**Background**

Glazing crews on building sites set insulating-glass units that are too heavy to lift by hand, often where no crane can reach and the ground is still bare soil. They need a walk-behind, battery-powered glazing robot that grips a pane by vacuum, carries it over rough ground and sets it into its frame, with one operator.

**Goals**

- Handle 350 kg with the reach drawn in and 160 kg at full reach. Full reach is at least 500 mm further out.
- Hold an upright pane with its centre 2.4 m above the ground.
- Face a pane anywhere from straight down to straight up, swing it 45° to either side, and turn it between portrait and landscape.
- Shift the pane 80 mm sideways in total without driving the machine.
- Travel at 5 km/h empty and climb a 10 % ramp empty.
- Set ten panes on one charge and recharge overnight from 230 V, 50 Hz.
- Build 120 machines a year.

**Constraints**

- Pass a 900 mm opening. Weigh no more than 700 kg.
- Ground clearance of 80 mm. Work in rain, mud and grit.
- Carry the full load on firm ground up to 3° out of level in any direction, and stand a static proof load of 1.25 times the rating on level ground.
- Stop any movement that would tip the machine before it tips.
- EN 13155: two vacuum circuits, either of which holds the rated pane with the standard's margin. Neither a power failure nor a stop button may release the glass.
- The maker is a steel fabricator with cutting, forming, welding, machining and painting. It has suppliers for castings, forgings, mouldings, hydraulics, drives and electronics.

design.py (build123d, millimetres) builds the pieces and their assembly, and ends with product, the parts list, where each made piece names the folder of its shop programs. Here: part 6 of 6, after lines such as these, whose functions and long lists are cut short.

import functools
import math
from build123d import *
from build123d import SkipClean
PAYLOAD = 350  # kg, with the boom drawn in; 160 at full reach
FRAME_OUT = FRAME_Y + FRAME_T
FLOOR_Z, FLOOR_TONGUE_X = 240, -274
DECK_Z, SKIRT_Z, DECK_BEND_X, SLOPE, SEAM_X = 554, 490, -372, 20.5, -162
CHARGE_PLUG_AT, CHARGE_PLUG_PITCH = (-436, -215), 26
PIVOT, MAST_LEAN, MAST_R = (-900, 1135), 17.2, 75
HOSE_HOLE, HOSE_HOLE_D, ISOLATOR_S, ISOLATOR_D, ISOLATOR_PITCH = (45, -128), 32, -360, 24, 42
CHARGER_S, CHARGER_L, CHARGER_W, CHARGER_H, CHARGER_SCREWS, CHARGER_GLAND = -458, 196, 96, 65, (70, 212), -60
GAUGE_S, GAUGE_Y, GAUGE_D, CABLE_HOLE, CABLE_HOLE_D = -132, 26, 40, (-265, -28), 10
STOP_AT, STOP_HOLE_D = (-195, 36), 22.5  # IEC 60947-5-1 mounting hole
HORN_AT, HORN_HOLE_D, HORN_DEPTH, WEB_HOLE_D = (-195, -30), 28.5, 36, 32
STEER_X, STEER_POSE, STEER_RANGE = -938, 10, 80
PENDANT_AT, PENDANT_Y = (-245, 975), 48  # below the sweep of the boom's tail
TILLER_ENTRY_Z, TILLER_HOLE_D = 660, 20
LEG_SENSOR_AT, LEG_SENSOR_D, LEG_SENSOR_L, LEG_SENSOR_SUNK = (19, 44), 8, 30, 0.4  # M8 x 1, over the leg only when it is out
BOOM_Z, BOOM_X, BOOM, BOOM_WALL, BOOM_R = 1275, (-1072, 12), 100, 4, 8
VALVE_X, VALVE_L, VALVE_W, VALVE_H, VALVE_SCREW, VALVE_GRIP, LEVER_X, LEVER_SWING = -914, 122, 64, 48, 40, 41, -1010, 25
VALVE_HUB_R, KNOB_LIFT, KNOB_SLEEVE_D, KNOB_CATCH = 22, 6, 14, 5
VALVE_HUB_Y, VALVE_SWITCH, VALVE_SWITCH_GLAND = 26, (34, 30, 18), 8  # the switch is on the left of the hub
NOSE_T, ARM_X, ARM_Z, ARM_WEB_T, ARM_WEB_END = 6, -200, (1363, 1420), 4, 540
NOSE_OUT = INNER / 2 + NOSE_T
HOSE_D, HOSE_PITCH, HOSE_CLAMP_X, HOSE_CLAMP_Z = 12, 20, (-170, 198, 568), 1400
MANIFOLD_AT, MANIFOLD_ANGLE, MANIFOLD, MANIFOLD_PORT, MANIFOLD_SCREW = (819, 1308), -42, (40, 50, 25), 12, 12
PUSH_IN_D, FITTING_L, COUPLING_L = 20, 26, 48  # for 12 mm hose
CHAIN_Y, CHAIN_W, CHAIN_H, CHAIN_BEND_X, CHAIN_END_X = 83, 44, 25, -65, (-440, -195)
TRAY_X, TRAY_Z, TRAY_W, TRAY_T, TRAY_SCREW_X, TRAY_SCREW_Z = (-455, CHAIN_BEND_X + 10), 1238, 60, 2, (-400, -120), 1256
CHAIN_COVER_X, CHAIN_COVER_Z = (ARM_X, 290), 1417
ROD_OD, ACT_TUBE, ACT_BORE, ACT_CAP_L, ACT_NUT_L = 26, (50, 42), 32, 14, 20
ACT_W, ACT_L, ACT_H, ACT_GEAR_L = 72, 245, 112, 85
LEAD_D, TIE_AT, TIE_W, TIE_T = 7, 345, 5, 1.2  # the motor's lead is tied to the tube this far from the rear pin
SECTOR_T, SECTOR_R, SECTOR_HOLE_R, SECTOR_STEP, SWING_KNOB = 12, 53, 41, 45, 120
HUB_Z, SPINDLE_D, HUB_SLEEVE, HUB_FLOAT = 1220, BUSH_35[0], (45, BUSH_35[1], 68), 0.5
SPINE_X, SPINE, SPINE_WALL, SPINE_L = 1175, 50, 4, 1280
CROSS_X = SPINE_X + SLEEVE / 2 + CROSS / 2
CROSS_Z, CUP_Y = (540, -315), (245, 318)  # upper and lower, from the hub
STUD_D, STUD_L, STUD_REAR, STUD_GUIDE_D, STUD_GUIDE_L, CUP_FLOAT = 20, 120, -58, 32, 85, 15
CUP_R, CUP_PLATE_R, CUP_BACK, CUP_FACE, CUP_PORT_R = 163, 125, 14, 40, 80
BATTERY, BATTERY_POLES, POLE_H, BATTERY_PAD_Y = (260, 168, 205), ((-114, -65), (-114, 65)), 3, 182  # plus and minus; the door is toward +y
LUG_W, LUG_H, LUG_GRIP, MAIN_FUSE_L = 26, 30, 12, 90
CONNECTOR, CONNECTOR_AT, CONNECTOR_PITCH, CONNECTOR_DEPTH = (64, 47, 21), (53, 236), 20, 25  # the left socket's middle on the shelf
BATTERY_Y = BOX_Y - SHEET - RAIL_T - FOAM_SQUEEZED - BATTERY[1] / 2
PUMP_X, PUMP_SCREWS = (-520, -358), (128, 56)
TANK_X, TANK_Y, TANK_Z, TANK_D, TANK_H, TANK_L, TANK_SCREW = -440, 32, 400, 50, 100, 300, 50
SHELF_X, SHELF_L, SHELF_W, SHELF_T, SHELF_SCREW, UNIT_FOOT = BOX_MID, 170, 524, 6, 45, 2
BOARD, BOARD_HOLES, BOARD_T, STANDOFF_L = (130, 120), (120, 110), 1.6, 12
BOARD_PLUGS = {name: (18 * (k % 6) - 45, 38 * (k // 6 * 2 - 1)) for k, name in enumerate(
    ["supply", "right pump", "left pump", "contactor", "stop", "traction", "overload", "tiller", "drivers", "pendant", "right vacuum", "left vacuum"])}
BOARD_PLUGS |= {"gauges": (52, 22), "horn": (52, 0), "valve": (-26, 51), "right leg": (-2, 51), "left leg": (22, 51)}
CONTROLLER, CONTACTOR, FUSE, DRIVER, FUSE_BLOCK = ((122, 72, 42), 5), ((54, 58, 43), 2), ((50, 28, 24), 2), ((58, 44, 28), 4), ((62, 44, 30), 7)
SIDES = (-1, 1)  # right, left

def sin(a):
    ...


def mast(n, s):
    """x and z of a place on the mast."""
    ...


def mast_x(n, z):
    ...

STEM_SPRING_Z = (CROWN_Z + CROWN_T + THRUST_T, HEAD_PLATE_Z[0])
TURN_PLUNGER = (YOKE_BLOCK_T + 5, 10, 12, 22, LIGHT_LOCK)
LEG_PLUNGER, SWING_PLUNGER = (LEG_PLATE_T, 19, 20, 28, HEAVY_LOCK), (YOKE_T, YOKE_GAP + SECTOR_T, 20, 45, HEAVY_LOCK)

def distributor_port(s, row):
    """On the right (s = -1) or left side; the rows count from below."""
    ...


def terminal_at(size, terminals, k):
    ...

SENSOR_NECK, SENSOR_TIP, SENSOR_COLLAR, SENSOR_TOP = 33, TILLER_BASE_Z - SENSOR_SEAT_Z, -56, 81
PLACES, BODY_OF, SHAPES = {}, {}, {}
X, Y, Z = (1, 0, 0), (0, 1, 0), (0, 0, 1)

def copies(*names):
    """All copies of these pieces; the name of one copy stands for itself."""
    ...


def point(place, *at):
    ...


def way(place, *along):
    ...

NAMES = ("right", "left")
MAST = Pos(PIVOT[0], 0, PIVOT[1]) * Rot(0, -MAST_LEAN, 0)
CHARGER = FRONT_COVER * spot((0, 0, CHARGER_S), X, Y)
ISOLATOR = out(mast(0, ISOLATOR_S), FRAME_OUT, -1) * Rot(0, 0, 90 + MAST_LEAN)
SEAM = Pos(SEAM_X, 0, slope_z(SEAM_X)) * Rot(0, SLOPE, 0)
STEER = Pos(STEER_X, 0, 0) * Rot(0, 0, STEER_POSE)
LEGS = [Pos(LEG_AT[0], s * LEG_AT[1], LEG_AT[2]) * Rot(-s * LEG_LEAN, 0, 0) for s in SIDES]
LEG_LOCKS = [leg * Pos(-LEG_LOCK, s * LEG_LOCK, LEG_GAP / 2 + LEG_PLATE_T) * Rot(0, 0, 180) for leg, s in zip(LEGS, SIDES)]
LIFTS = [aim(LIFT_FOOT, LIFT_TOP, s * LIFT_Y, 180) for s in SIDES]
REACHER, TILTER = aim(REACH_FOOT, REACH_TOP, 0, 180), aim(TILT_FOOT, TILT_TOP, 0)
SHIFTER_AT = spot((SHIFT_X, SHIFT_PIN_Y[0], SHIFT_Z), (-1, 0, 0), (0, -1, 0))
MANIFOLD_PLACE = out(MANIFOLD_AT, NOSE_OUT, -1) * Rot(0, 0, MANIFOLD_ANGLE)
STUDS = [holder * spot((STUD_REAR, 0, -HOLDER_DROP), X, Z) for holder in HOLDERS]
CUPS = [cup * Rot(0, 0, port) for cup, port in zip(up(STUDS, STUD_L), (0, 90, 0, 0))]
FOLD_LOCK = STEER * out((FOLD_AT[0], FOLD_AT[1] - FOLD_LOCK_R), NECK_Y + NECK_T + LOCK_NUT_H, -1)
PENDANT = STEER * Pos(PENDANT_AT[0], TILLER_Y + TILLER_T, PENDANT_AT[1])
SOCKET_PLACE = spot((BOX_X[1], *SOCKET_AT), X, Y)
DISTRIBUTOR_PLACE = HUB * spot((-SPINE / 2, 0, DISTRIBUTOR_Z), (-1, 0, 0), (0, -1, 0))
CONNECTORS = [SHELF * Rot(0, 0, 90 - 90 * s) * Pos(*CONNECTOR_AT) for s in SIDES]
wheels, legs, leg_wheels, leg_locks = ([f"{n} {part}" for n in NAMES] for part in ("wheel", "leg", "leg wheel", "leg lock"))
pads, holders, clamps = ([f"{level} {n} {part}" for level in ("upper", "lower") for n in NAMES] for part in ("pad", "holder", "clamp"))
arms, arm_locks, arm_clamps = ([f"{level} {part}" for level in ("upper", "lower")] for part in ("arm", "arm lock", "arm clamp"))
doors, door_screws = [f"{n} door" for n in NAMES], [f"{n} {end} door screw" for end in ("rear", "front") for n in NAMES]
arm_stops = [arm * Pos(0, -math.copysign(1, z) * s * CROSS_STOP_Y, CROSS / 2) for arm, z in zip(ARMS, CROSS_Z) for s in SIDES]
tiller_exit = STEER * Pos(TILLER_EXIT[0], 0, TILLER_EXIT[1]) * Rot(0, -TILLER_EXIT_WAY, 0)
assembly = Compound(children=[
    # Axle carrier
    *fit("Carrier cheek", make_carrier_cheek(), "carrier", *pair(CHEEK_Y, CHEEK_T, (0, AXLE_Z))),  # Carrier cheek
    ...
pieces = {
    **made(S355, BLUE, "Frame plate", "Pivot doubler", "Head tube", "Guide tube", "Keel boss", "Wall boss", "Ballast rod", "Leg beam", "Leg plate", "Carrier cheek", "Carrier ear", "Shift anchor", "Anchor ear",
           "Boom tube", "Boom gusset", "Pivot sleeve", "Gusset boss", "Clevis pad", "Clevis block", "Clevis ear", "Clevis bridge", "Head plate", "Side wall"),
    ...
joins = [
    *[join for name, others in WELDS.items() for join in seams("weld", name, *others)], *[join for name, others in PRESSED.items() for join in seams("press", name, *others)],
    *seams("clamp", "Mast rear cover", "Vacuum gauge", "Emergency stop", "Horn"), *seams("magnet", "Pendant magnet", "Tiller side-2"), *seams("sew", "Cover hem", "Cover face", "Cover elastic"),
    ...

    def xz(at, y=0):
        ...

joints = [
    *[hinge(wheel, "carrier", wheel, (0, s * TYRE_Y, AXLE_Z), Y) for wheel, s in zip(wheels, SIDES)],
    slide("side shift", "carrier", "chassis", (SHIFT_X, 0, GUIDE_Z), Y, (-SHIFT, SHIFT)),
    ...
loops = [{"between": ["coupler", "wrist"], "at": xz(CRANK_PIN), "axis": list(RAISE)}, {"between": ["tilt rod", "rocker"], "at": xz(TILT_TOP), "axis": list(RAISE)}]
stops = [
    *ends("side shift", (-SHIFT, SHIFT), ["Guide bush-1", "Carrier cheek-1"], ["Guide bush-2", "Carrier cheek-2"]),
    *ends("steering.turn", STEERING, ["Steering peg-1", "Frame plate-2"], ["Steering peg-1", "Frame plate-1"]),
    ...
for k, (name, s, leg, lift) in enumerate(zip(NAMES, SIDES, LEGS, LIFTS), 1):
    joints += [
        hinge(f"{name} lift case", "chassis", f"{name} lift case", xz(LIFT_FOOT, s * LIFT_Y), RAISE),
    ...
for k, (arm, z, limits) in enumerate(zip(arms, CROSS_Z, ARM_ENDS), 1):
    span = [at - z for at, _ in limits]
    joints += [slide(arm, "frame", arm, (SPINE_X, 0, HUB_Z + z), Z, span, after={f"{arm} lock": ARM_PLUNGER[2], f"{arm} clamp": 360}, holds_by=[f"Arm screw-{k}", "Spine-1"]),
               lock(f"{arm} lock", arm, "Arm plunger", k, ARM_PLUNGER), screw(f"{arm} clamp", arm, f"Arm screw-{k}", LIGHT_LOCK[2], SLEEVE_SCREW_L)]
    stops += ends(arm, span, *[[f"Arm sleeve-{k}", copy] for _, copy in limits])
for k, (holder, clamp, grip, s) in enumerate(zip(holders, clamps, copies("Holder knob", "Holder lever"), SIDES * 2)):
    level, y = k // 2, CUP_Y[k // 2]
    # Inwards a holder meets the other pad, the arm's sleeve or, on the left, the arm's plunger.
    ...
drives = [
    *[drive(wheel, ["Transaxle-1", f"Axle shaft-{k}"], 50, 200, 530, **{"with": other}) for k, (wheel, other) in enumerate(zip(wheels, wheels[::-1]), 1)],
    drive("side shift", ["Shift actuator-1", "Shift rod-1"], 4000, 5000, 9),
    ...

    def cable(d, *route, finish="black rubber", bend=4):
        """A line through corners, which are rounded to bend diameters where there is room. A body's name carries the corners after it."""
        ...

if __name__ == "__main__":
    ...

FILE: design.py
    def terminal(copy, sizes, k):
        return point(PLACES[copy], *terminal_at(*sizes, k))

    def plug(name):
        return point(PLACES["Logic board-1"], *BOARD_PLUGS[name], BOARD_T)

    def rise(at, z):
        """From a terminal straight up to that height."""
        return [at, (*at[:2], z)]

    def drop(at, z):
        return rise(at, z)[::-1]

    def jumper(d, a, b, z):
        return cable(d, *rise(a, z), *drop(b, z))

    def in_mast(n, s, y):
        return xz(mast(n, s), y)

    def mast_foot(n, z, y):
        return mast_x(n, z), y, z

    def along(place, *points):
        return [point(place, *p) for p in points]

    def chain_run(y):
        """Into the energy chain, round its bend and out at its moving end."""
        low, high = TRAY_Z + CHAIN_H / 2, CHAIN_COVER_Z - CHAIN_H / 2
        far = CHAIN_BEND_X + (high - low) / 2
        return [(CHAIN_END_X[0] - 38, y, low), "inner boom", (far, y, low), (far, y, high), (ARM_X - 62, y, high)]

    def tied_lead(place, s):
        """Past the motor, under the tie on that side of the tube, and round into the gland."""
        y = s * (ACT_TUBE[0] + LEAD_D) / 2
        return along(place, (ACT_GEAR_L, s * (ACT_W / 2 + LEAD_D), 0), (ACT_L, y, 0), (TIE_AT + 45, y, 0), (TIE_AT + 45, y, GLAND[2]), (ACT_L + 55, 0, GLAND[2]), GLAND)

    LOW_WAY, MID_WAY, HIGH_WAY = 512, 530, 544  # the heights at which cables cross the shelf
    LEAD_Z = CONNECTOR[2] / 2
    # plus and minus of the right and of the left battery, from the socket's back to where the lead turns up
    (right_plus, right_minus), (left_plus, left_minus) = ([along(place, *[(CONNECTOR[0] / 2 + x, e * CONNECTOR_PITCH / 2, LEAD_Z) for x in (0, 29)]) for e in SIDES] for place in CONNECTORS)
    *motor_out, bus_in, minus_in, plus_in = (terminal("Traction controller-1", CONTROLLER, k) for k in range(5))
    contactor_in, contactor_out = (terminal("Contactor-1", CONTACTOR, k) for k in range(2))
    (charge_in, charge_out), (control_in, control_out) = ([terminal(copy, FUSE, k) for k in range(2)] for copy in copies("Small fuse"))
    minus_bar, *block_ways, block_in = (terminal("Fuse block-1", FUSE_BLOCK, k) for k in range(7))
    charge_plug = (CHARGE_PLUG_AT[0] - 24, CHARGE_PLUG_AT[1], DECK_Z - 5)
    drivers = [[terminal(copy, DRIVER, k) for k in range(4)] for copy in copies("Actuator driver")]  # telescope, right lift, tilt, left lift, side shift
    BEHIND_SHELF, GLAND = SHELF_X - SHELF_L / 2 - 12, (ACT_L + 10, 0, 58)

    pole_x, (plus_y, minus_y) = BATTERY_POLES[0][0] - CONNECTOR_AT[0], (BATTERY_Y + pole[1] - CONNECTOR_AT[1] for pole in BATTERY_POLES)
    pack_leads = [([(pole_x, plus_y + MAIN_FUSE_L - LUG_W / 2, LEAD_Z), (pole_x, -CONNECTOR_PITCH / 2, LEAD_Z)], -CONNECTOR_PITCH / 2), ([(pole_x + LUG_W / 2, minus_y, LEAD_Z)], minus_y)]
    cables = [
        # Battery leads, 25 mm2. Each battery gets its fuse, lug and plug on the bench; their short leads arch, so that the plug can be drawn
        *[cable(9, *along(place, *start, (-CONNECTOR_AT[0] - 70, y, LEAD_Z), (-CONNECTOR_AT[0] - 56, y, LEAD_Z + 6), (-CONNECTOR_AT[0] - 42, y, LEAD_Z), (CONNECTOR_DEPTH - 1.5 * CONNECTOR[0], y, LEAD_Z)))
          for place in CONNECTORS for start, y in pack_leads],
        cable(9, *right_minus, (*right_minus[1][:2], MID_WAY + 3), (-560, right_minus[1][1], MID_WAY + 3), (*left_plus[1][:2], MID_WAY + 3), *left_plus[::-1]),
        cable(9, *left_minus, (*left_minus[1][:2], HIGH_WAY), (-520, left_minus[1][1], HIGH_WAY), *drop(minus_in, HIGH_WAY)), jumper(9, minus_in, minus_bar, HIGH_WAY),
        cable(9, *right_plus, (*right_plus[1][:2], MID_WAY + 3), (BEHIND_SHELF + 20, -70, MID_WAY), (BEHIND_SHELF + 20, 0, MID_WAY), mast_foot(6, MID_WAY, 10), in_mast(6, ISOLATOR_S, 10), point(ISOLATOR, 0, -6, -50)),
        cable(9, point(ISOLATOR, 0, 6, -50), in_mast(-6, ISOLATOR_S, 10), mast_foot(-6, HIGH_WAY, 10), (BEHIND_SHELF + 20, -20, HIGH_WAY), *drop(contactor_in, HIGH_WAY)),
        jumper(9, contactor_out, plus_in, HIGH_WAY), jumper(9, contactor_out, block_in, HIGH_WAY),
        # Charging, plus through its own fuse and minus, 2.5 mm2
        *[cable(4, point(CHARGER, 3 * s, CHARGER_GLAND, -10), in_mast(48, CHARGER_S + CHARGER_GLAND, 3 * s), mast_foot(48, MID_WAY, 3 * s), (BEHIND_SHELF + 10, 20 * s, MID_WAY), *drop(end, MID_WAY))
          for s, end in zip(SIDES, (charge_in, minus_bar))],
        jumper(4, charge_plug, charge_in, MID_WAY), jumper(4, charge_plug, minus_in, MID_WAY), cable(4, *rise(charge_out, MID_WAY), (BEHIND_SHELF - 4, -205, MID_WAY), (BEHIND_SHELF - 4, *right_plus[0][1:]), right_plus[0]),
        # The charger's interlock contact, two cores to the traction controller's inhibit input
        cable(4, point(CHARGER, 0, CHARGER_GLAND + 5, -10), in_mast(40, CHARGER_S + CHARGER_GLAND + 5, 0), mast_foot(40, LOW_WAY, -22), (BEHIND_SHELF + 10, -50, LOW_WAY),
              (BEHIND_SHELF + 28, -150, LOW_WAY + 10), *drop(bus_in, MID_WAY)),
        # Drivers and motors
        *[jumper(6, block_ways[k], driver[0], MID_WAY) for k, driver in enumerate(drivers)],
        *[cable(d, *rise(start, HIGH_WAY), (-520, y - 45, HIGH_WAY), (-400, y - 30, MID_WAY), (-170, y, 420), (-180, y, 200 + y), "carrier", (-189, 70, 192 + y), (-195, 110, 192 + y), (-158, 110, 181 + y))
          for d, start, y in ((9, motor_out[0], -9), (9, motor_out[1], 0), (5, bus_in, 7))],  # two motor leads of 25 mm2, and the brake's
        *[cable(7, *rise(drivers[k][3], MID_WAY), (-400, s * 74, MID_WAY), (-372, s * 84, 490), f"{name} lift case", *along(lift, (185, s * 32, 6), (365, s * 32, 20), (365, 0, 80), (300, 0, 58), GLAND))
          for k, name, s, lift in zip((1, 3), NAMES, SIDES, LIFTS)],
        cable(7, *rise(drivers[4][3], MID_WAY), (-420, 36, MID_WAY), (-200, -20, 440), (-125, -78, 420), *along(SHIFTER_AT, (198, 0, 72), (170, 0, 72))),
        cable(7, *rise(drivers[0][3], MID_WAY), (BEHIND_SHELF, 20, MID_WAY), mast_foot(22, MID_WAY, 0), in_mast(22, -90, 0), in_mast(105, -100, 15), "boom", (-745, 25, 1000), (-690, 35, 1000), (-690, 50, 1100), *tied_lead(REACHER, -1)),
        cable(7, *rise(drivers[2][3], HIGH_WAY), (BEHIND_SHELF, 30, HIGH_WAY), mast_foot(22, HIGH_WAY, 12), in_mast(22, -68, 12), in_mast(135, -75, 75), "boom", (-790, 75, 1240), (-690, 64, 1345), (CHAIN_END_X[0] - 38, 64, 1345),
              *chain_run(CHAIN_Y + 13), (ARM_X - 62, 70, 1470), "tilt case", point(TILTER, 20, 62, 30), *tied_lead(TILTER, 1), bend=11),
        # Control leads
        jumper(4, contactor_in, control_in, HIGH_WAY), jumper(4, control_out, plug("supply"), MID_WAY), jumper(4, plug("supply"), minus_bar, MID_WAY),
        jumper(4, plug("contactor"), point(PLACES["Contactor-1"], 0, 16, CONTACTOR[0][2]), MID_WAY), jumper(4, plug("traction"), bus_in, MID_WAY),
        jumper(4, plug("drivers"), drivers[0][1], 520), *[jumper(4, drivers[a][2], drivers[b][1], 520) for a, b in ((0, 2), (2, 4), (4, 3), (3, 1))],
        cable(5, *rise(plug("right pump"), LOW_WAY), (BEHIND_SHELF, 0, LOW_WAY), (BEHIND_SHELF, 0, FLOOR_Z + 29), (PUMP_X[0] - 56, 0, FLOOR_Z + 29)),
        cable(5, *rise(plug("left pump"), LOW_WAY), (-430, -22, LOW_WAY), (-400, 0, LOW_WAY), (-400, 0, 365), (-434, 18, 325), (-434, 0, FLOOR_Z + 29), (PUMP_X[1] - 56, 0, FLOOR_Z + 29)),
        *[cable(4, *rise(plug(f"{name} vacuum"), LOW_WAY), (-455, s * TANK_Y, LOW_WAY), (-380, s * TANK_Y, LOW_WAY), (-215, s * TANK_Y, 455), *along(PLACES[f"Vacuum switch-{k}"], (0, 0, 75), (0, 0, 52))) for k, (name, s) in enumerate(zip(NAMES, SIDES), 1)],
        *[cable(4, *rise(plug("gauges"), LOW_WAY), mast_foot(-20, LOW_WAY, s * 12), in_mast(-20, GAUGE_S - 12, s * GAUGE_Y), in_mast(24 - MAST_R, GAUGE_S - 12, s * GAUGE_Y)) for s in SIDES],
        cable(5, *rise(plug("stop"), LOW_WAY), mast_foot(-10, LOW_WAY, STOP_AT[1]), in_mast(-10, *STOP_AT), in_mast(44 - MAST_R, *STOP_AT)),
        cable(4, *rise(plug("horn"), LOW_WAY), mast_foot(-28, LOW_WAY, HORN_AT[1]), in_mast(-28, HORN_AT[0] - 80, HORN_AT[1]), in_mast(-8, HORN_AT[0] - 40, HORN_AT[1]), in_mast(-8, *HORN_AT), in_mast(HORN_DEPTH - MAST_R, *HORN_AT)),
        cable(4, *rise(plug("valve"), LOW_WAY), (BEHIND_SHELF + 10, 42, LOW_WAY), mast_foot(HOSE_HOLE[0] + 8.5, LOW_WAY, 42), *[in_mast(HOSE_HOLE[0] + 8.5, HOSE_HOLE[1], y) for y in (18, 116)],
              (-767, 116, 1162), "boom", (-835, 110, 1240), (LEVER_X, 88, 1200), *along(PLACES["Valve switch-1"], (0, 0, 62), (0, 0, VALVE_SWITCH[2] + VALVE_SWITCH_GLAND)), bend=10),
        *[cable(4, *rise(plug(f"{name} leg"), LOW_WAY + 6), (-460, s * 50, LOW_WAY + 6), (-380, s * 50, LOW_WAY), *[(sensor.position.X, s * (FRAME_OUT + 8), z) for z in (450, FLOOR_Z - 9)], *along(sensor, (0, 0, LEG_SENSOR_L + 20), (0, 0, LEG_SENSOR_L)))
          for name, s, sensor in zip(NAMES, SIDES, map(PLACES.get, copies("Leg sensor")))],
        cable(5, *rise(plug("overload"), LOW_WAY), in_mast(20, -660, 20), in_mast(-56, -660, 20), in_mast(-56, -560, CABLE_HOLE[1]), in_mast(-48, *CABLE_HOLE), in_mast(-110, *CABLE_HOLE),
              (STEER_X, -36, 893), (STEER_X, 0, 893), point(PLACES["Overload switch-1"], 0, 0, SENSOR_TOP)),
        # The tiller's lead climbs into the tiller close to the stem, so that its loop swings above the ballast
        cable(10, *rise(plug("tiller"), MID_WAY), in_mast(30, -668, -20), in_mast(-62, -672, -20), in_mast(-62, -545, -40), (STEER_X + 50, -45, 590), (STEER_X - 45, -45, 590), "fork",
              *along(STEER, (-75, 0, TILLER_ENTRY_Z), (-318, 0, TILLER_ENTRY_Z)), point(tiller_exit, 0, 0, -38), *along(STEER, (-243, 0, 845), (-262, 0, 1040)), "handle", *along(STEER, (-312, 0, 1095), (-351, 0, 1100)), bend=3),
        cable(7, *rise(plug("pendant"), MID_WAY), (-440, 160, MID_WAY), *along(SOCKET_PLACE, (-58, 0, -31), (0, 0, -31), (0, 0, -10))),
        cable(10, *along(SOCKET_PLACE, (0, 0, 48), (0, 0, 105)), (-285, 315, 450), (-600, 325, 300), (-900, 360, 430), (-1120, 335, 680), "fork", *along(PENDANT, (0, PENDANT_Y, -320), (0, PENDANT_Y, -222)), bend=30),
        # Vacuum: a black circuit for the right pads, a blue one for the left
        cable(10, (PUMP_X[0] + 70, 0, 322), (-425, 0, 322), (-380, -42, 322), (-200, -42, 322), *along(PLACES["Check valve-1"], (0, 0, 90), (0, 0, 40))),
        cable(10, (PUMP_X[1] + 70, 0, 322), (-265, 0, 322), (-195, TANK_Y, 322), *along(PLACES["Check valve-2"], (0, 0, 95), (0, 0, 40)), finish="#1c86d0 rubber"),
    ]
    HOSE_Y, VALVE_Z = -NOSE_OUT - 9, BOOM_Z + BOOM / 2 + VALVE_H / 2
    # The feed hoses pass under the head and up its left side, with slack for the whole turn. The pads' hoses run straight out until they are beyond the swing plunger, and reach the arms at the spine's ends.
    feed_loops = [[(1090, 150, 1030), "yoke", (1125, 215, 1200)], [(1080, 185, 1020), "yoke", (1125, 250, 1210)]]
    pad_loops = [[[(1040, -390, 1420), (1285, -CUP_Y[0], 1540)], [(1080, -430, 1330), (1160, -430, 1140), (1285, -CUP_Y[1], 1080)]],
                 [[(900, 300, 1580), (950, 170, 1850), (1130, 410, 1870), (1285, 440, 1812)], [(1150, 450, 1370), (1200, 450, 1170), (1285, CUP_Y[1], 1110)]]]

    def from_distributor(s, row, run):
        x, y, z = distributor_port(s, row)
        return along(DISTRIBUTOR_PLACE, (x, y, z), (x - s * run, y, z))

    for k, (s, finish) in enumerate(zip(SIDES, ("black rubber", "#1c86d0 rubber"))):
        clamp_z, port = HOSE_CLAMP_Z + s * HOSE_PITCH / 2, (s * MANIFOLD_PORT, MANIFOLD[2] / 2)
        crest = MANIFOLD_PLACE * Pos(0, *port)
        cables += [
            cable(HOSE_D, (TANK_X - TANK_L / 2 - 14, s * TANK_Y, TANK_Z), (-650, s * TANK_Y, TANK_Z), in_mast(HOSE_HOLE[0], -560, s * TANK_Y), in_mast(*HOSE_HOLE, s * 22), in_mast(*HOSE_HOLE, s * 112), (-775, s * 112, 1160), "boom",
                  (-835, s * 100, 1240), (-1050, s * 78, 1185), (LEVER_X - 40, s * 78, VALVE_Z), (LEVER_X - 40, s * 38, VALVE_Z), finish=finish, bend=5),
            # The gauge reads the pads' side of the hand valve
            cable(4, in_mast(36 - MAST_R, GAUGE_S, s * GAUGE_Y), *[in_mast(HOSE_HOLE[0] - 8.5, HOSE_HOLE[1], s * y) for y in (GAUGE_Y, 108)], (-783, s * 108, 1158), "boom",
                  (-837, s * 96, 1232), (LEVER_X - 31, s * 76, 1180), (LEVER_X - 31, s * 76, VALVE_Z), (LEVER_X - 31, s * 38, VALVE_Z), finish=finish, bend=14),
            cable(HOSE_D, "boom", (VALVE_X + VALVE_L / 2 + 16, s * 14, VALVE_Z), (-740, s * 14, VALVE_Z), (-630, 36 + s * 6.5, 1334), (CHAIN_END_X[0] - 38, CHAIN_Y - 12 + s * 6.3, 1334), *chain_run(CHAIN_Y - 5 + s * 6.3),
                  (ARM_X - 62, HOSE_Y, clamp_z), point(crest, (crest.position.Z - clamp_z) / sin(-MANIFOLD_ANGLE), 0, 0)[:1] + [HOSE_Y, clamp_z], point(crest, -MANIFOLD[0] / 2 - FITTING_L, 0, 0), finish=finish, bend=20),
            cable(HOSE_D, "inner boom", *along(crest, (MANIFOLD[0] / 2 + COUPLING_L, 0, 0), (115, 0, 0)), *along(PLACES["Hose tie-1"], *[(x, s * HOSE_D / 2, 0) for x in (-50, 100)]),
                  "wrist", *feed_loops[k], "frame", *from_distributor(1, k, 150 + 30 * k)[::-1], finish=finish, bend=6),
            *[cable(HOSE_D, "frame", *from_distributor(s, 2 * k + 1 - level, 200), *pad_loops[k][level], pads[2 * level + k], point(CUPS[2 * level + k], CUP_PORT_R + FITTING_L, 0, 0), finish=finish, bend=30)
              for level in (0, 1)],
        ]

    # Order of assembly

    GROUPS = {}

    def members(names):
        return [copy for name in names for copy in (GROUPS[name[1:]] if name[0] == "@" else copies(name))]

    def together(towards, *names, travel=None):
        """A bought unit, or a group that was built aside. It comes from its own length away, unless travel says how far."""
        size = Compound([SHAPES[copy] for copy in members(names)]).bounding_box(optimal=False).size
        travel = travel or round(sum(abs(s * t) for s, t in zip(size, towards)) + 10)
        return [{"put": [copy for name in names for copy in ([name] if name[0] == "@" else copies(name))], "from": list(towards), "travel": travel}]

    def put(towards, *names, travel=None):
        """Pieces that come from one side, one after the other."""
        return [step for copy in copies(*names) for step in together(towards, copy, travel=travel)]

    def by_path(names, *moves):
        """Straight moves from its place outward."""
        return [{"put": names, "path": [list(move) for move in moves]}]

    def driven(*names, sense=1):
        """Screws, pins and rings, each along its own axis."""
        return [step for copy in copies(*names) for step in put(way(PLACES[copy], 0, 0, sense), copy)]

    def outward(*names):
        """From the side of the machine that each copy is on."""
        return [step for copy in copies(*names) for step in put((0, math.copysign(1, SHAPES[copy].bounding_box(optimal=False).center().Y), 0), copy)]

    def group(name, *steps):
        steps = [step for part in steps for step in part]
        GROUPS[name] = members([copy for step in steps for copy in step.get("put", [])])
        return [{"group": name, "steps": steps}]

    def each(k, *names):
        return [f"{name}-{k}" for name in names]

    def of(body, *names):
        return [copy for copy in copies(*names) if BODY_OF[copy] == body]

    BACK, DOWNWARD, RIGHT = (-1, 0, 0), (0, 0, -1), (0, -1, 0)
    ACROSS = way(STEER, *Y)
    UP_SLOPE, OFF_MAST = way(SEAM), way(MAST, *X)
    order = [
        *group("chassis weldment", put(Z, "Floor", "Frame plate", "Mast web"), put(BACK, "Head plate"), put(DOWNWARD, "Head tube"), put(Y, "Guide tube", "Shift anchor", "Ballast rod"), put(X, "Anchor ear", "Nose bar"),
               outward("Keel boss", "Pivot doubler", "Ballast spacer"), put(DOWNWARD, "Leg beam"), outward("Side wall", "Wall boss"),
               *[[*group(f"leg bracket {k}", put(way(leg), *each(2 * k - 1, "Leg plate"), *each(2 * k - 1, "Leg stop"), *each(2 * k, "Leg stop", "Leg plate"))), *together(way(leg, 0, s, 0), f"@leg bracket {k}")]
                 for k, (leg, s) in enumerate(zip(LEGS, SIDES), 1)],
               put(Z, "Rear wall", "Right front wall", "Left front wall", "Door post"), put(Z, "Battery runner", "Battery stop", travel=350), put(Z, "Deck tab", "Bonnet strap"), outward("Seam tab")),
        *together(Z, "@chassis weldment"),
        *driven("Guide bush", "Bush screw"), *put(Y, "Guide bar"), *driven("Hose grommet"),
        *together(DOWNWARD, "Transaxle", "Axle shaft"),
        *group("right cheek", put(Z, "Carrier cheek-1"), put(Y, "Carrier ear")), *together(RIGHT, "@right cheek"), *put(Y, "Carrier cheek-2"),
        *driven("Axle bolt", "Bar cap", "Bar bolt"), *put(X, "Front plate"), *driven("Front screw"),
        *together(X, "Shift actuator", "Shift rod"), *driven("Shift screw"), *[step for nut in copies("Shift nut") for step in by_path([nut], (0, 0, -15), (45, 0, 0), (0, 0, 300))],
        *put(X, "Wheel key"), *driven("Wheel hub", "Hub washer", "Hub bolt"),
        *[step for k, s in enumerate(SIDES, 1) for step in together((0, s, 0), *each(k, "Front rim", "Front tyre"))], *driven("Wheel bolt"),
        # Fork and tiller
        *driven("Stem bush"), *group("fork", put(Z, "Fork crown", "Steering stem", "Steering peg"), put(DOWNWARD, "Fork leg"), put(Z, "Stem collar", "Thrust washer", "Stem spring", travel=300)), *together(DOWNWARD, "@fork"), *put(Z, "Dust cap", travel=70),
        *group("tiller", put(Z, "Tiller hub", "Tiller front"), put(way(STEER, *RIGHT), "Tiller side-1"), put(ACROSS, "Tiller back", "Tiller side-2"), driven("Tiller grommet", "Name plate", "Name plate screw")),
        *by_path(["@tiller"], (0, 0, 45), (-400, 0, 0)), *driven("Cross bolt"),
        *group("rear wheel", together(Z, "Rear rim", "Rear tyre"), together(way(STEER, *RIGHT), *each(1, "Wheel bearing outer", "Wheel bearing inner")), put(ACROSS, "Distance tube"),
               together(ACROSS, *each(2, "Wheel bearing outer", "Wheel bearing inner")), driven("Rear axle", "Axle spacer")),
        *together(DOWNWARD, "@rear wheel"), *put(DOWNWARD, "Axle keeper"), *driven("Keeper screw"),
        *group("handle", together(Z, "Tiller head", "Belly switch", "Throttle", "Key pad", "Rocker switch"), put(way(STEER, *RIGHT), "Right neck plate"), put(ACROSS, "Left neck plate"), driven("Fold plunger nut", "Fold stop nut", "Neck screw")),
        *together(way(STEER, *BACK), "@handle"), *driven("Fold pin", "Fold washer", "Fold screw", "Fold stop"), *together(way(FOLD_LOCK), "Fold plunger", "Fold plunger pin"),
        *group("pendant", together(Z, "Pendant head", "Pendant"), driven("Pendant magnet")), *together(ACROSS, "@pendant"),
        # Legs
        *[step for k, s in enumerate(SIDES, 1) for step in [
            *group(f"leg {k}", put(Z, f"Leg tube-{k}"), driven(*each(k, "Leg cap", "Leg wheel", "Leg axle"))), *together(BACK, f"@leg {k}"), *driven(*each(k, "Leg pin", "Pin washer", "Pin screw")),
            *together(way(LEG_LOCKS[k - 1]), *each(k, "Leg plunger", "Leg plunger pin")), *driven(*each(k, "Leg sensor", "Leg sensor nut"))]],
        # Under the covers
        *put(Z, "Vacuum pump"), *driven("Pump screw", "Pump nut"),
        *[step for k in (1, 2) for step in [*group(f"reservoir {k}", put(Z, f"Reservoir-{k}"), driven(*each(k, "Check valve", "Vacuum switch"))), *together(Z, f"@reservoir {k}")]], *driven("Reservoir screw"),
        *group("control shelf", put(Z, "Control shelf"), put(DOWNWARD, "Standoff", "Battery pad"), put(Z, "Logic board", "Traction controller", "Contactor", "Small fuse", "Actuator driver", "Fuse block", "Battery socket", "Deck post"),
               driven("Board screw", "Unit screw", "Connector screw", "Post screw-1")),
        *together(Z, "@control shelf"), *driven("Shelf screw", "Pendant socket", "Socket screw"), *[step for nut in copies("Socket nut") for step in by_path([nut], (-25, 0, 0), (0, 300, 0))],
        *put(Z, "Right corner bracket", "Left corner bracket"), *driven("Corner screw", "Corner nut", "Battery buffer", "Buffer screw", "Panel screw", *copies("Panel nut")[2:]),
        *[step for k, s in enumerate(SIDES, 1) for step in [
            *group(f"battery {k}", put(Z, *each(k, "Battery", "Battery strap", "Main fuse", "Pole lug")), driven(f"Pole screw-{k}", f"Pole screw-{k + 2}")), *together((0, s, 0), f"@battery {k}"),
            *by_path([f"Battery plug-{k}"], (-s * (CONNECTOR_DEPTH + 3), 0, 0), (0, 100 * s, 0))]],
        *[step for k, (door, s) in enumerate(zip(doors, SIDES), 1) for step in [
            *group(door, put(Z, f"Door-{k}"), put((0, -s, 0), *each(k, "Door rail", "Door foam")), *[together((0, s, 0), *each(n, "Frame leaf", "Door leaf")) for n in (k, k + 2)], driven(*of(door, "Rail screw", "Hinge screw", "Hinge nut"))),
            *together((0, s, 0), f"@{door}")]],
        *driven(*of("chassis", "Hinge screw"), "Door screw"),
        *[step for nut in of("chassis", "Hinge nut", *copies("Panel nut")[:2]) for s in [math.copysign(1, PLACES[nut].position.Y)] for step in by_path([nut], (0, -90 * s, 0), (0, 0, -150), (0, 400 * s, 0))],
        *[step for k, lift in enumerate(LIFTS, 1) for step in together(way(lift, *X), *each(k, "Lift motor", "Lift tube", "Lift cap", "Lift rod"))], *driven("Foot screw"),
        *together(RIGHT, "Isolator", "Isolator key"), *driven("Isolator screw"),
        *group("front cover", put(Z, "Mast front cover"), driven(*copies("Mast nut")[6:], "Charger", "Charger screw", "Charger nut", "Mast trim")), *together(OFF_MAST, "@front cover"),
        *group("rear cover", put(Z, "Mast rear cover"), put(BACK, "Sensor arm", "Switch guard"), driven(*copies("Mast nut")[:6], "Sensor nut", "Vacuum gauge", "Emergency stop", "Cable grommet")),
        *by_path(["@rear cover"], (-50, 0, -15), (0, -400, 0)), *driven("Mast screw"),
        *group("overload switch", together(Z, "Overload switch", "Overload plunger"), put(DOWNWARD, "Switch lock nut")), *by_path(["@overload switch"], (0, 0, 85), (0, -400, 0)), *driven("Horn"),
        *driven("Right inner ballast", "Right ballast", "Left inner ballast", "Left ballast", "Ballast collar", "Collar screw"),
        # Booms
        *group("boom", put(Z, "Boom tube"), group("boom cap", put(Z, "Boom cap"), driven("Cap nut", "Cap screw")), together(BACK, "@boom cap"), outward("Boom mouth", "Boom gusset", "Gusset boss", "Clevis pad", "Clevis block", "Clevis ear"), put(Y, "Pivot sleeve"),
               put(Z, "Clevis bridge", "Lifting eye"), driven("Pivot bush")),
        *together(Z, "@boom"), *driven("Boom pin", *each(3, "Pin washer", "Pin screw"), "Clevis screw"),
        *put(Y, "Chain tray"), *driven("Tray washer", "Tray screw"),
        *group("inner boom", put(Z, "Inner tube"), outward("Nose plate"), put(Z, "Arm web"), put(DOWNWARD, "Nose boss-1", "Nose boss-2"), put(Z, "Nose boss-3", "Nose boss-4", "Chain cover"),
               driven("Cover screw", *of("inner boom", "Pad shim"), "Tail pad", "Pad screw")),
        *together(X, "@inner boom"), *put(X, "Mouth pad", *of("boom", "Pad shim"), travel=100), *driven("Mouth screw", "Mouth peg"),
        *together(Y, "Drag chain", "Chain end"), *driven("Chain screw-1"),
        *together(DOWNWARD, "Telescope motor", "Telescope tube", "Telescope cap", "Telescope rod"), *driven("Long pin-1", *each(4, "Pin washer", "Pin screw"), "Nose pin-1", *each(6, "Pin washer", "Pin screw")),
        *together(Z, "Hand valve", "Valve switch", "Valve lever", "Valve knob"), *driven("Valve washer", "Valve screw"),
        *driven("Chain screw-2", "Hose clamp"),
        *group("manifold", put(Z, "Manifold"), driven("Hose fitting", "Hose coupling")), *together(RIGHT, "@manifold"), *driven("Clamp screw", "Manifold screw"),
        # Head
        *group("rocker", put(Z, "Nose sleeve-1"), outward("Rocker plate"), driven(*of("rocker", "Nose bush"))), *together(Z, "@rocker"), *driven("Nose pin-3", *each(8, "Pin washer", "Pin screw")),
        *group("wrist", put(Z, "Knuckle"), outward("Tilt cheek"), put(Y, "Nose sleeve-2"), put(Z, "Swing sector"), driven(*of("wrist", "Nose bush"))),
        *together(X, "@wrist"), *driven("Nose pin-4", *each(9, "Pin washer", "Pin screw")),
        *group("yoke", put(Z, "Yoke block", "Yoke plate"), put(BACK, "Lower yoke plate", "Spindle"), put(X, "Stop pin-1")),
        *together(X, "@yoke"), *driven("Long pin-2", *each(5, "Pin washer", "Pin screw")), *together(Z, "Swing plunger", "Swing plunger pin"), *together(BACK, "Turn plunger", "Turn plunger pin"),
        *group("coupler", put(Z, "Coupler sleeve"), outward("Coupler plate"), driven("Coupler bush")), *together(Z, "@coupler"), *driven("Coupler screw", "Coupler nut"),
        *together(Z, "Tilt motor", "Tilt tube", "Tilt cap", "Tilt rod"), *put(Z, "Rod spacer"), *driven("Rod screw", "Rod nut", "Nose pin-2", *each(7, "Pin washer", "Pin screw")),
        *[{"put": [tie], "in_place": "tied"} for tie in copies("Cable tie", "Hose tie")],
        # Suction frame
        *group("spine", put(Z, "Spine"), put(X, "Hub sleeve"), put(BACK, "Index disc"), outward("Hub cheek", "Hub rib"), put(BACK, "Stop pin-2", "Stop ring"), driven("Hub bush", "Distributor", "Distributor screw")),
        *together(X, "@spine"), *driven("Spindle washer", "Spindle nut"),
        *[step for k, z in enumerate(CROSS_Z, 1) for step in [
            *group(f"arm {k}", put(Z, f"Cross arm-{k}"), put(BACK, f"Arm sleeve-{k}"), driven(*of(arms[k - 1], "Arm nut"))), *together((0, 0, math.copysign(1, z)), f"@arm {k}"),
            *together(Y, *each(k, "Arm plunger", "Arm plunger pin")), *driven(f"Arm screw-{k}")]],
        *driven("Spine stop"), *[step for nut, s in zip(copies("Spine nut"), SIDES) for step in by_path([nut], (12, 0, 0), (0, 0, 60 * s))],
        # Hem and elastic are sewn to the cover first, and stretched over the pad with it
        *[step for k, (s, grip) in enumerate(zip(SIDES * 2, copies("Holder knob", "Holder lever")), 1) for step in [
            *group(f"holder {k}", put(Z, f"Holder sleeve-{k}"), put(Y, f"Holder web-{k}"), put(X, f"Stud guide-{k}"), driven(f"Holder nut-{k}")), *together((0, s, 0), f"@holder {k}"),
            *driven(grip, f"Arm stop-{k}"), *by_path([f"Arm stop nut-{k}"], [-12 * v for v in way(arm_stops[k - 1])], (0, 60 * s, 0)), *driven(*each(k, "Pad stud", "Pad spring")),
            *together(X, *each(k, "Pad plate", "Pad seal")), *put(X, f"Cover face-{k}"), *[{"put": [copy], "in_place": "threaded"} for copy in each(k, "Cover hem", "Cover elastic")]]],
        # The covers go on last, when all leads are plugged in and tried
        *group("bonnet", put(Z, "Bonnet top"), outward("Bonnet cheek", "Right mudguard", "Left mudguard"), driven("Mudguard screw", "Mudguard nut", "Brow screw", "Brow nut")), *together(UP_SLOPE, "@bonnet"), *driven("Bonnet screw", "Nose screw", "Cheek screw"),
        *group("slope cover", put(Z, "Slope cover"), driven("Deck plug"), [{"put": [trim], "in_place": "threaded"} for trim in copies("Slot trim")]), *by_path(["@slope cover"], (0, 0, 6), (300, 0, 0)),
        *group("right deck", put(Z, "Right deck"), driven(*copies("Lid nut")[::2], "Charge plug", "Plug screw", "Plug nut")), *together(RIGHT, "@right deck"),
        *group("left deck", put(Z, "Left deck"), driven(*copies("Lid nut")[1::2])), *together(Y, "@left deck"),
        *driven("Deck screw", "Post screw-2", "Lid gasket", "Lid", "Lid screw"),
    ]

    GLASS_X = CROSS_X + STUD_REAR + STUD_L + CUP_FACE
    product = {
        "name": "Off-road glazing robot 350",
        "yearly": 120,
        "pieces": pieces,
        "bodies": {body: [copy for copy in BODY_OF if BODY_OF[copy] == body] for body in dict.fromkeys(BODY_OF.values())},
        "joins": joins,
        "joints": joints,
        "stops": stops,
        "loops": loops,
        "drives": drives,
        "tools": [{"on": "Spine-1", "at": [GLASS_X, 0, HUB_Z], "payload_kg": PAYLOAD}],
        "rolls": {"along": list(X), "wheels": [["right wheel", "Front tyre-1"], ["left wheel", "Front tyre-2"], ["rear wheel", "Rear tyre-1"]]},
        "springs": [{"copy": f"Pad spring-{k}", "from": [holder, point(stud, 0, 0, STUD_GUIDE_L)], "to": [pad, point(stud, 0, 0, STUD_L)]} for k, (pad, holder, stud) in enumerate(zip(pads, holders, STUDS), 1)]
        + [{"copy": "Stem spring-1", "from": ["chassis", [STEER_X, 0, STEM_SPRING_Z[1]]], "to": ["fork", [STEER_X, 0, STEM_SPRING_Z[0]]]}],
        "followers": [{"joint": "overload plunger", "between": ["Overload plunger-1", "Tiller front-1"], "toward": -1}, {"joint": "stop ring", "between": ["Stop ring-1", "Stop pin-2"], "pushed": True}],
        # Rails. 24 V from two 12 V 75 Ah batteries in series, each with a slow 150 A fuse on its plus pole and a plug behind its door, through the isolator, on 25 mm2.
        #   Drive rail, 24 V, 120 A with every drive at its rating and 260 A for seconds, behind the 200 A contactor: the traction controller feeds the transaxle's brake and its motor
        #   (42 A rated, 170 A at peak torque, limit 180 A); the fuse block feeds five drivers (25 A each, 78 A in all),
        #   one for each of the two lift actuators and the telescope, tilt and side-shift actuators, whose cables also carry their Hall encoders and end switches.
        #   Control rail, 24 V 7 A, ahead of the contactor, through a 20 A fuse at its source. On the logic board it parts into five branches with a fuse each:
        #   each pump (2.5 A), which its own reservoir's switch starts without the controller; the stop loop and the contactor's coil (0.5 A);
        #   the RS-485 line to the pendant, the tiller head, the drivers and the traction controller; and the converter.
        #   Logic rail, 5 V 0.5 A, from the converter: the controller reads both steps of the overload switch, the contacts of both gauges, the valve's lever switch and both leg sensors,
        #   each on its own lead and plug, and works the horn. A broken lead reads as overload, no vacuum, lever at hold or leg folded.
        #   If the 24 V fail, a capacitor keeps the horn going for 25 s, and the check valves and reservoirs hold the pane; lifting waits until it is charged, a minute from empty.
        #   The charger and the charge plug reach the batteries through a 20 A fuse. The 230 V ends at the charger's own fused and earthed inlet.
        # What the controller allows:
        #   Lever at release: the machine is empty and the gauges are not heeded. Lever at hold: a gauge above -60 kPa sounds the horn and bars lifting and travel.
        #   Travel: 5 km/h empty with the boom under 15 degrees; 1 km/h with it higher or the lever at hold; 0.5 km/h with both, or once the first overload contact is open.
        #   Ramps are 0.5 m/s2. A stop button drops the brake without one; a machine with a pane then has at most 39 J, and needs 49 or more to pitch over.
        #   Second overload contact: the horn sounds, and lifting, reaching out, tilt, side shift and travel are barred. The boom may be drawn in, and lowered where that adds no reach.
        #   Charger on the mains, or its interlock lead broken: travel is barred and the brake stays on.
        #   Lever at hold and a leg not out: the lift ends at 15 degrees, and the side shift is barred.
        #   Leaning 4.5 degrees sideways, by the tilt sensor on the logic board: lifting, reaching out, side shift and travel are barred, but for travel back the way it came.
        #   The sensor is zeroed on a level floor, and reads as leaning if it fails.
        # The stop buttons on the mast and on the pendant lie in series with the contactor's coil and the enable inputs of the drivers and the traction controller:
        # either cuts all drives twice over, and the pumps go on holding the glass.
        "cables": cables,
        "order": order,
        "show": [
            {"move": {"valve lock": KNOB_LIFT, **dict.fromkeys(leg_locks, LEG_PLUNGER[2])}, "seconds": 0.1},
            {"move": {"valve": LEVER_SWING, "telescope": -500, "lift": -12, "tilt": -78, "steering.turn": -STEER_POSE, **dict.fromkeys(legs, 90)}, "seconds": 1.5},
            {"move": {"valve": 0}, "seconds": 0.2},
            {"move": {"valve lock": 0, **dict.fromkeys(leg_locks, 0)}, "seconds": 0.1},
            {"move": {"lift": 35, "tilt": -35, "roll": 500}, "seconds": 1.5},
            {"move": {"turn lock": TURN_PLUNGER[2], "swing lock": SWING_PLUNGER[2]}, "seconds": 0.2},
            {"move": {"turn": -90, "swing": SECTOR_STEP}, "seconds": 1},
            {"move": {"turn lock": 0, "swing lock": 0}, "seconds": 0.2},
            {"move": {"telescope": -100, "side shift": 40}, "seconds": 1.3},
        ],
        "spec": {
            "grams": 593000,
            "volts": 24,
            "loads": [{"on": "Spine-1", "newtons": round(PAYLOAD * 9.81), "way": [0, 0, -1], "at": [SPINE_X, 0, HUB_Z]}],
            # Each circuit runs pump, check valve, reservoir, hand valve, manifold, distributor and two pads; only the manifold's passages are listed
            # A coupling that is pulled seals the pads' side and leaves the other open, so the pads keep their vacuum and the gauge gives the alarm
            "flows": [{"of": "air", "bar": -0.75, "in": point(PLACES[f"Hose coupling-{k}"], 0, 0, 46), "out": point(PLACES[f"Hose fitting-{k}"], 0, 0, 14), "bore": 5} for k in (1, 2)],
        },
    }
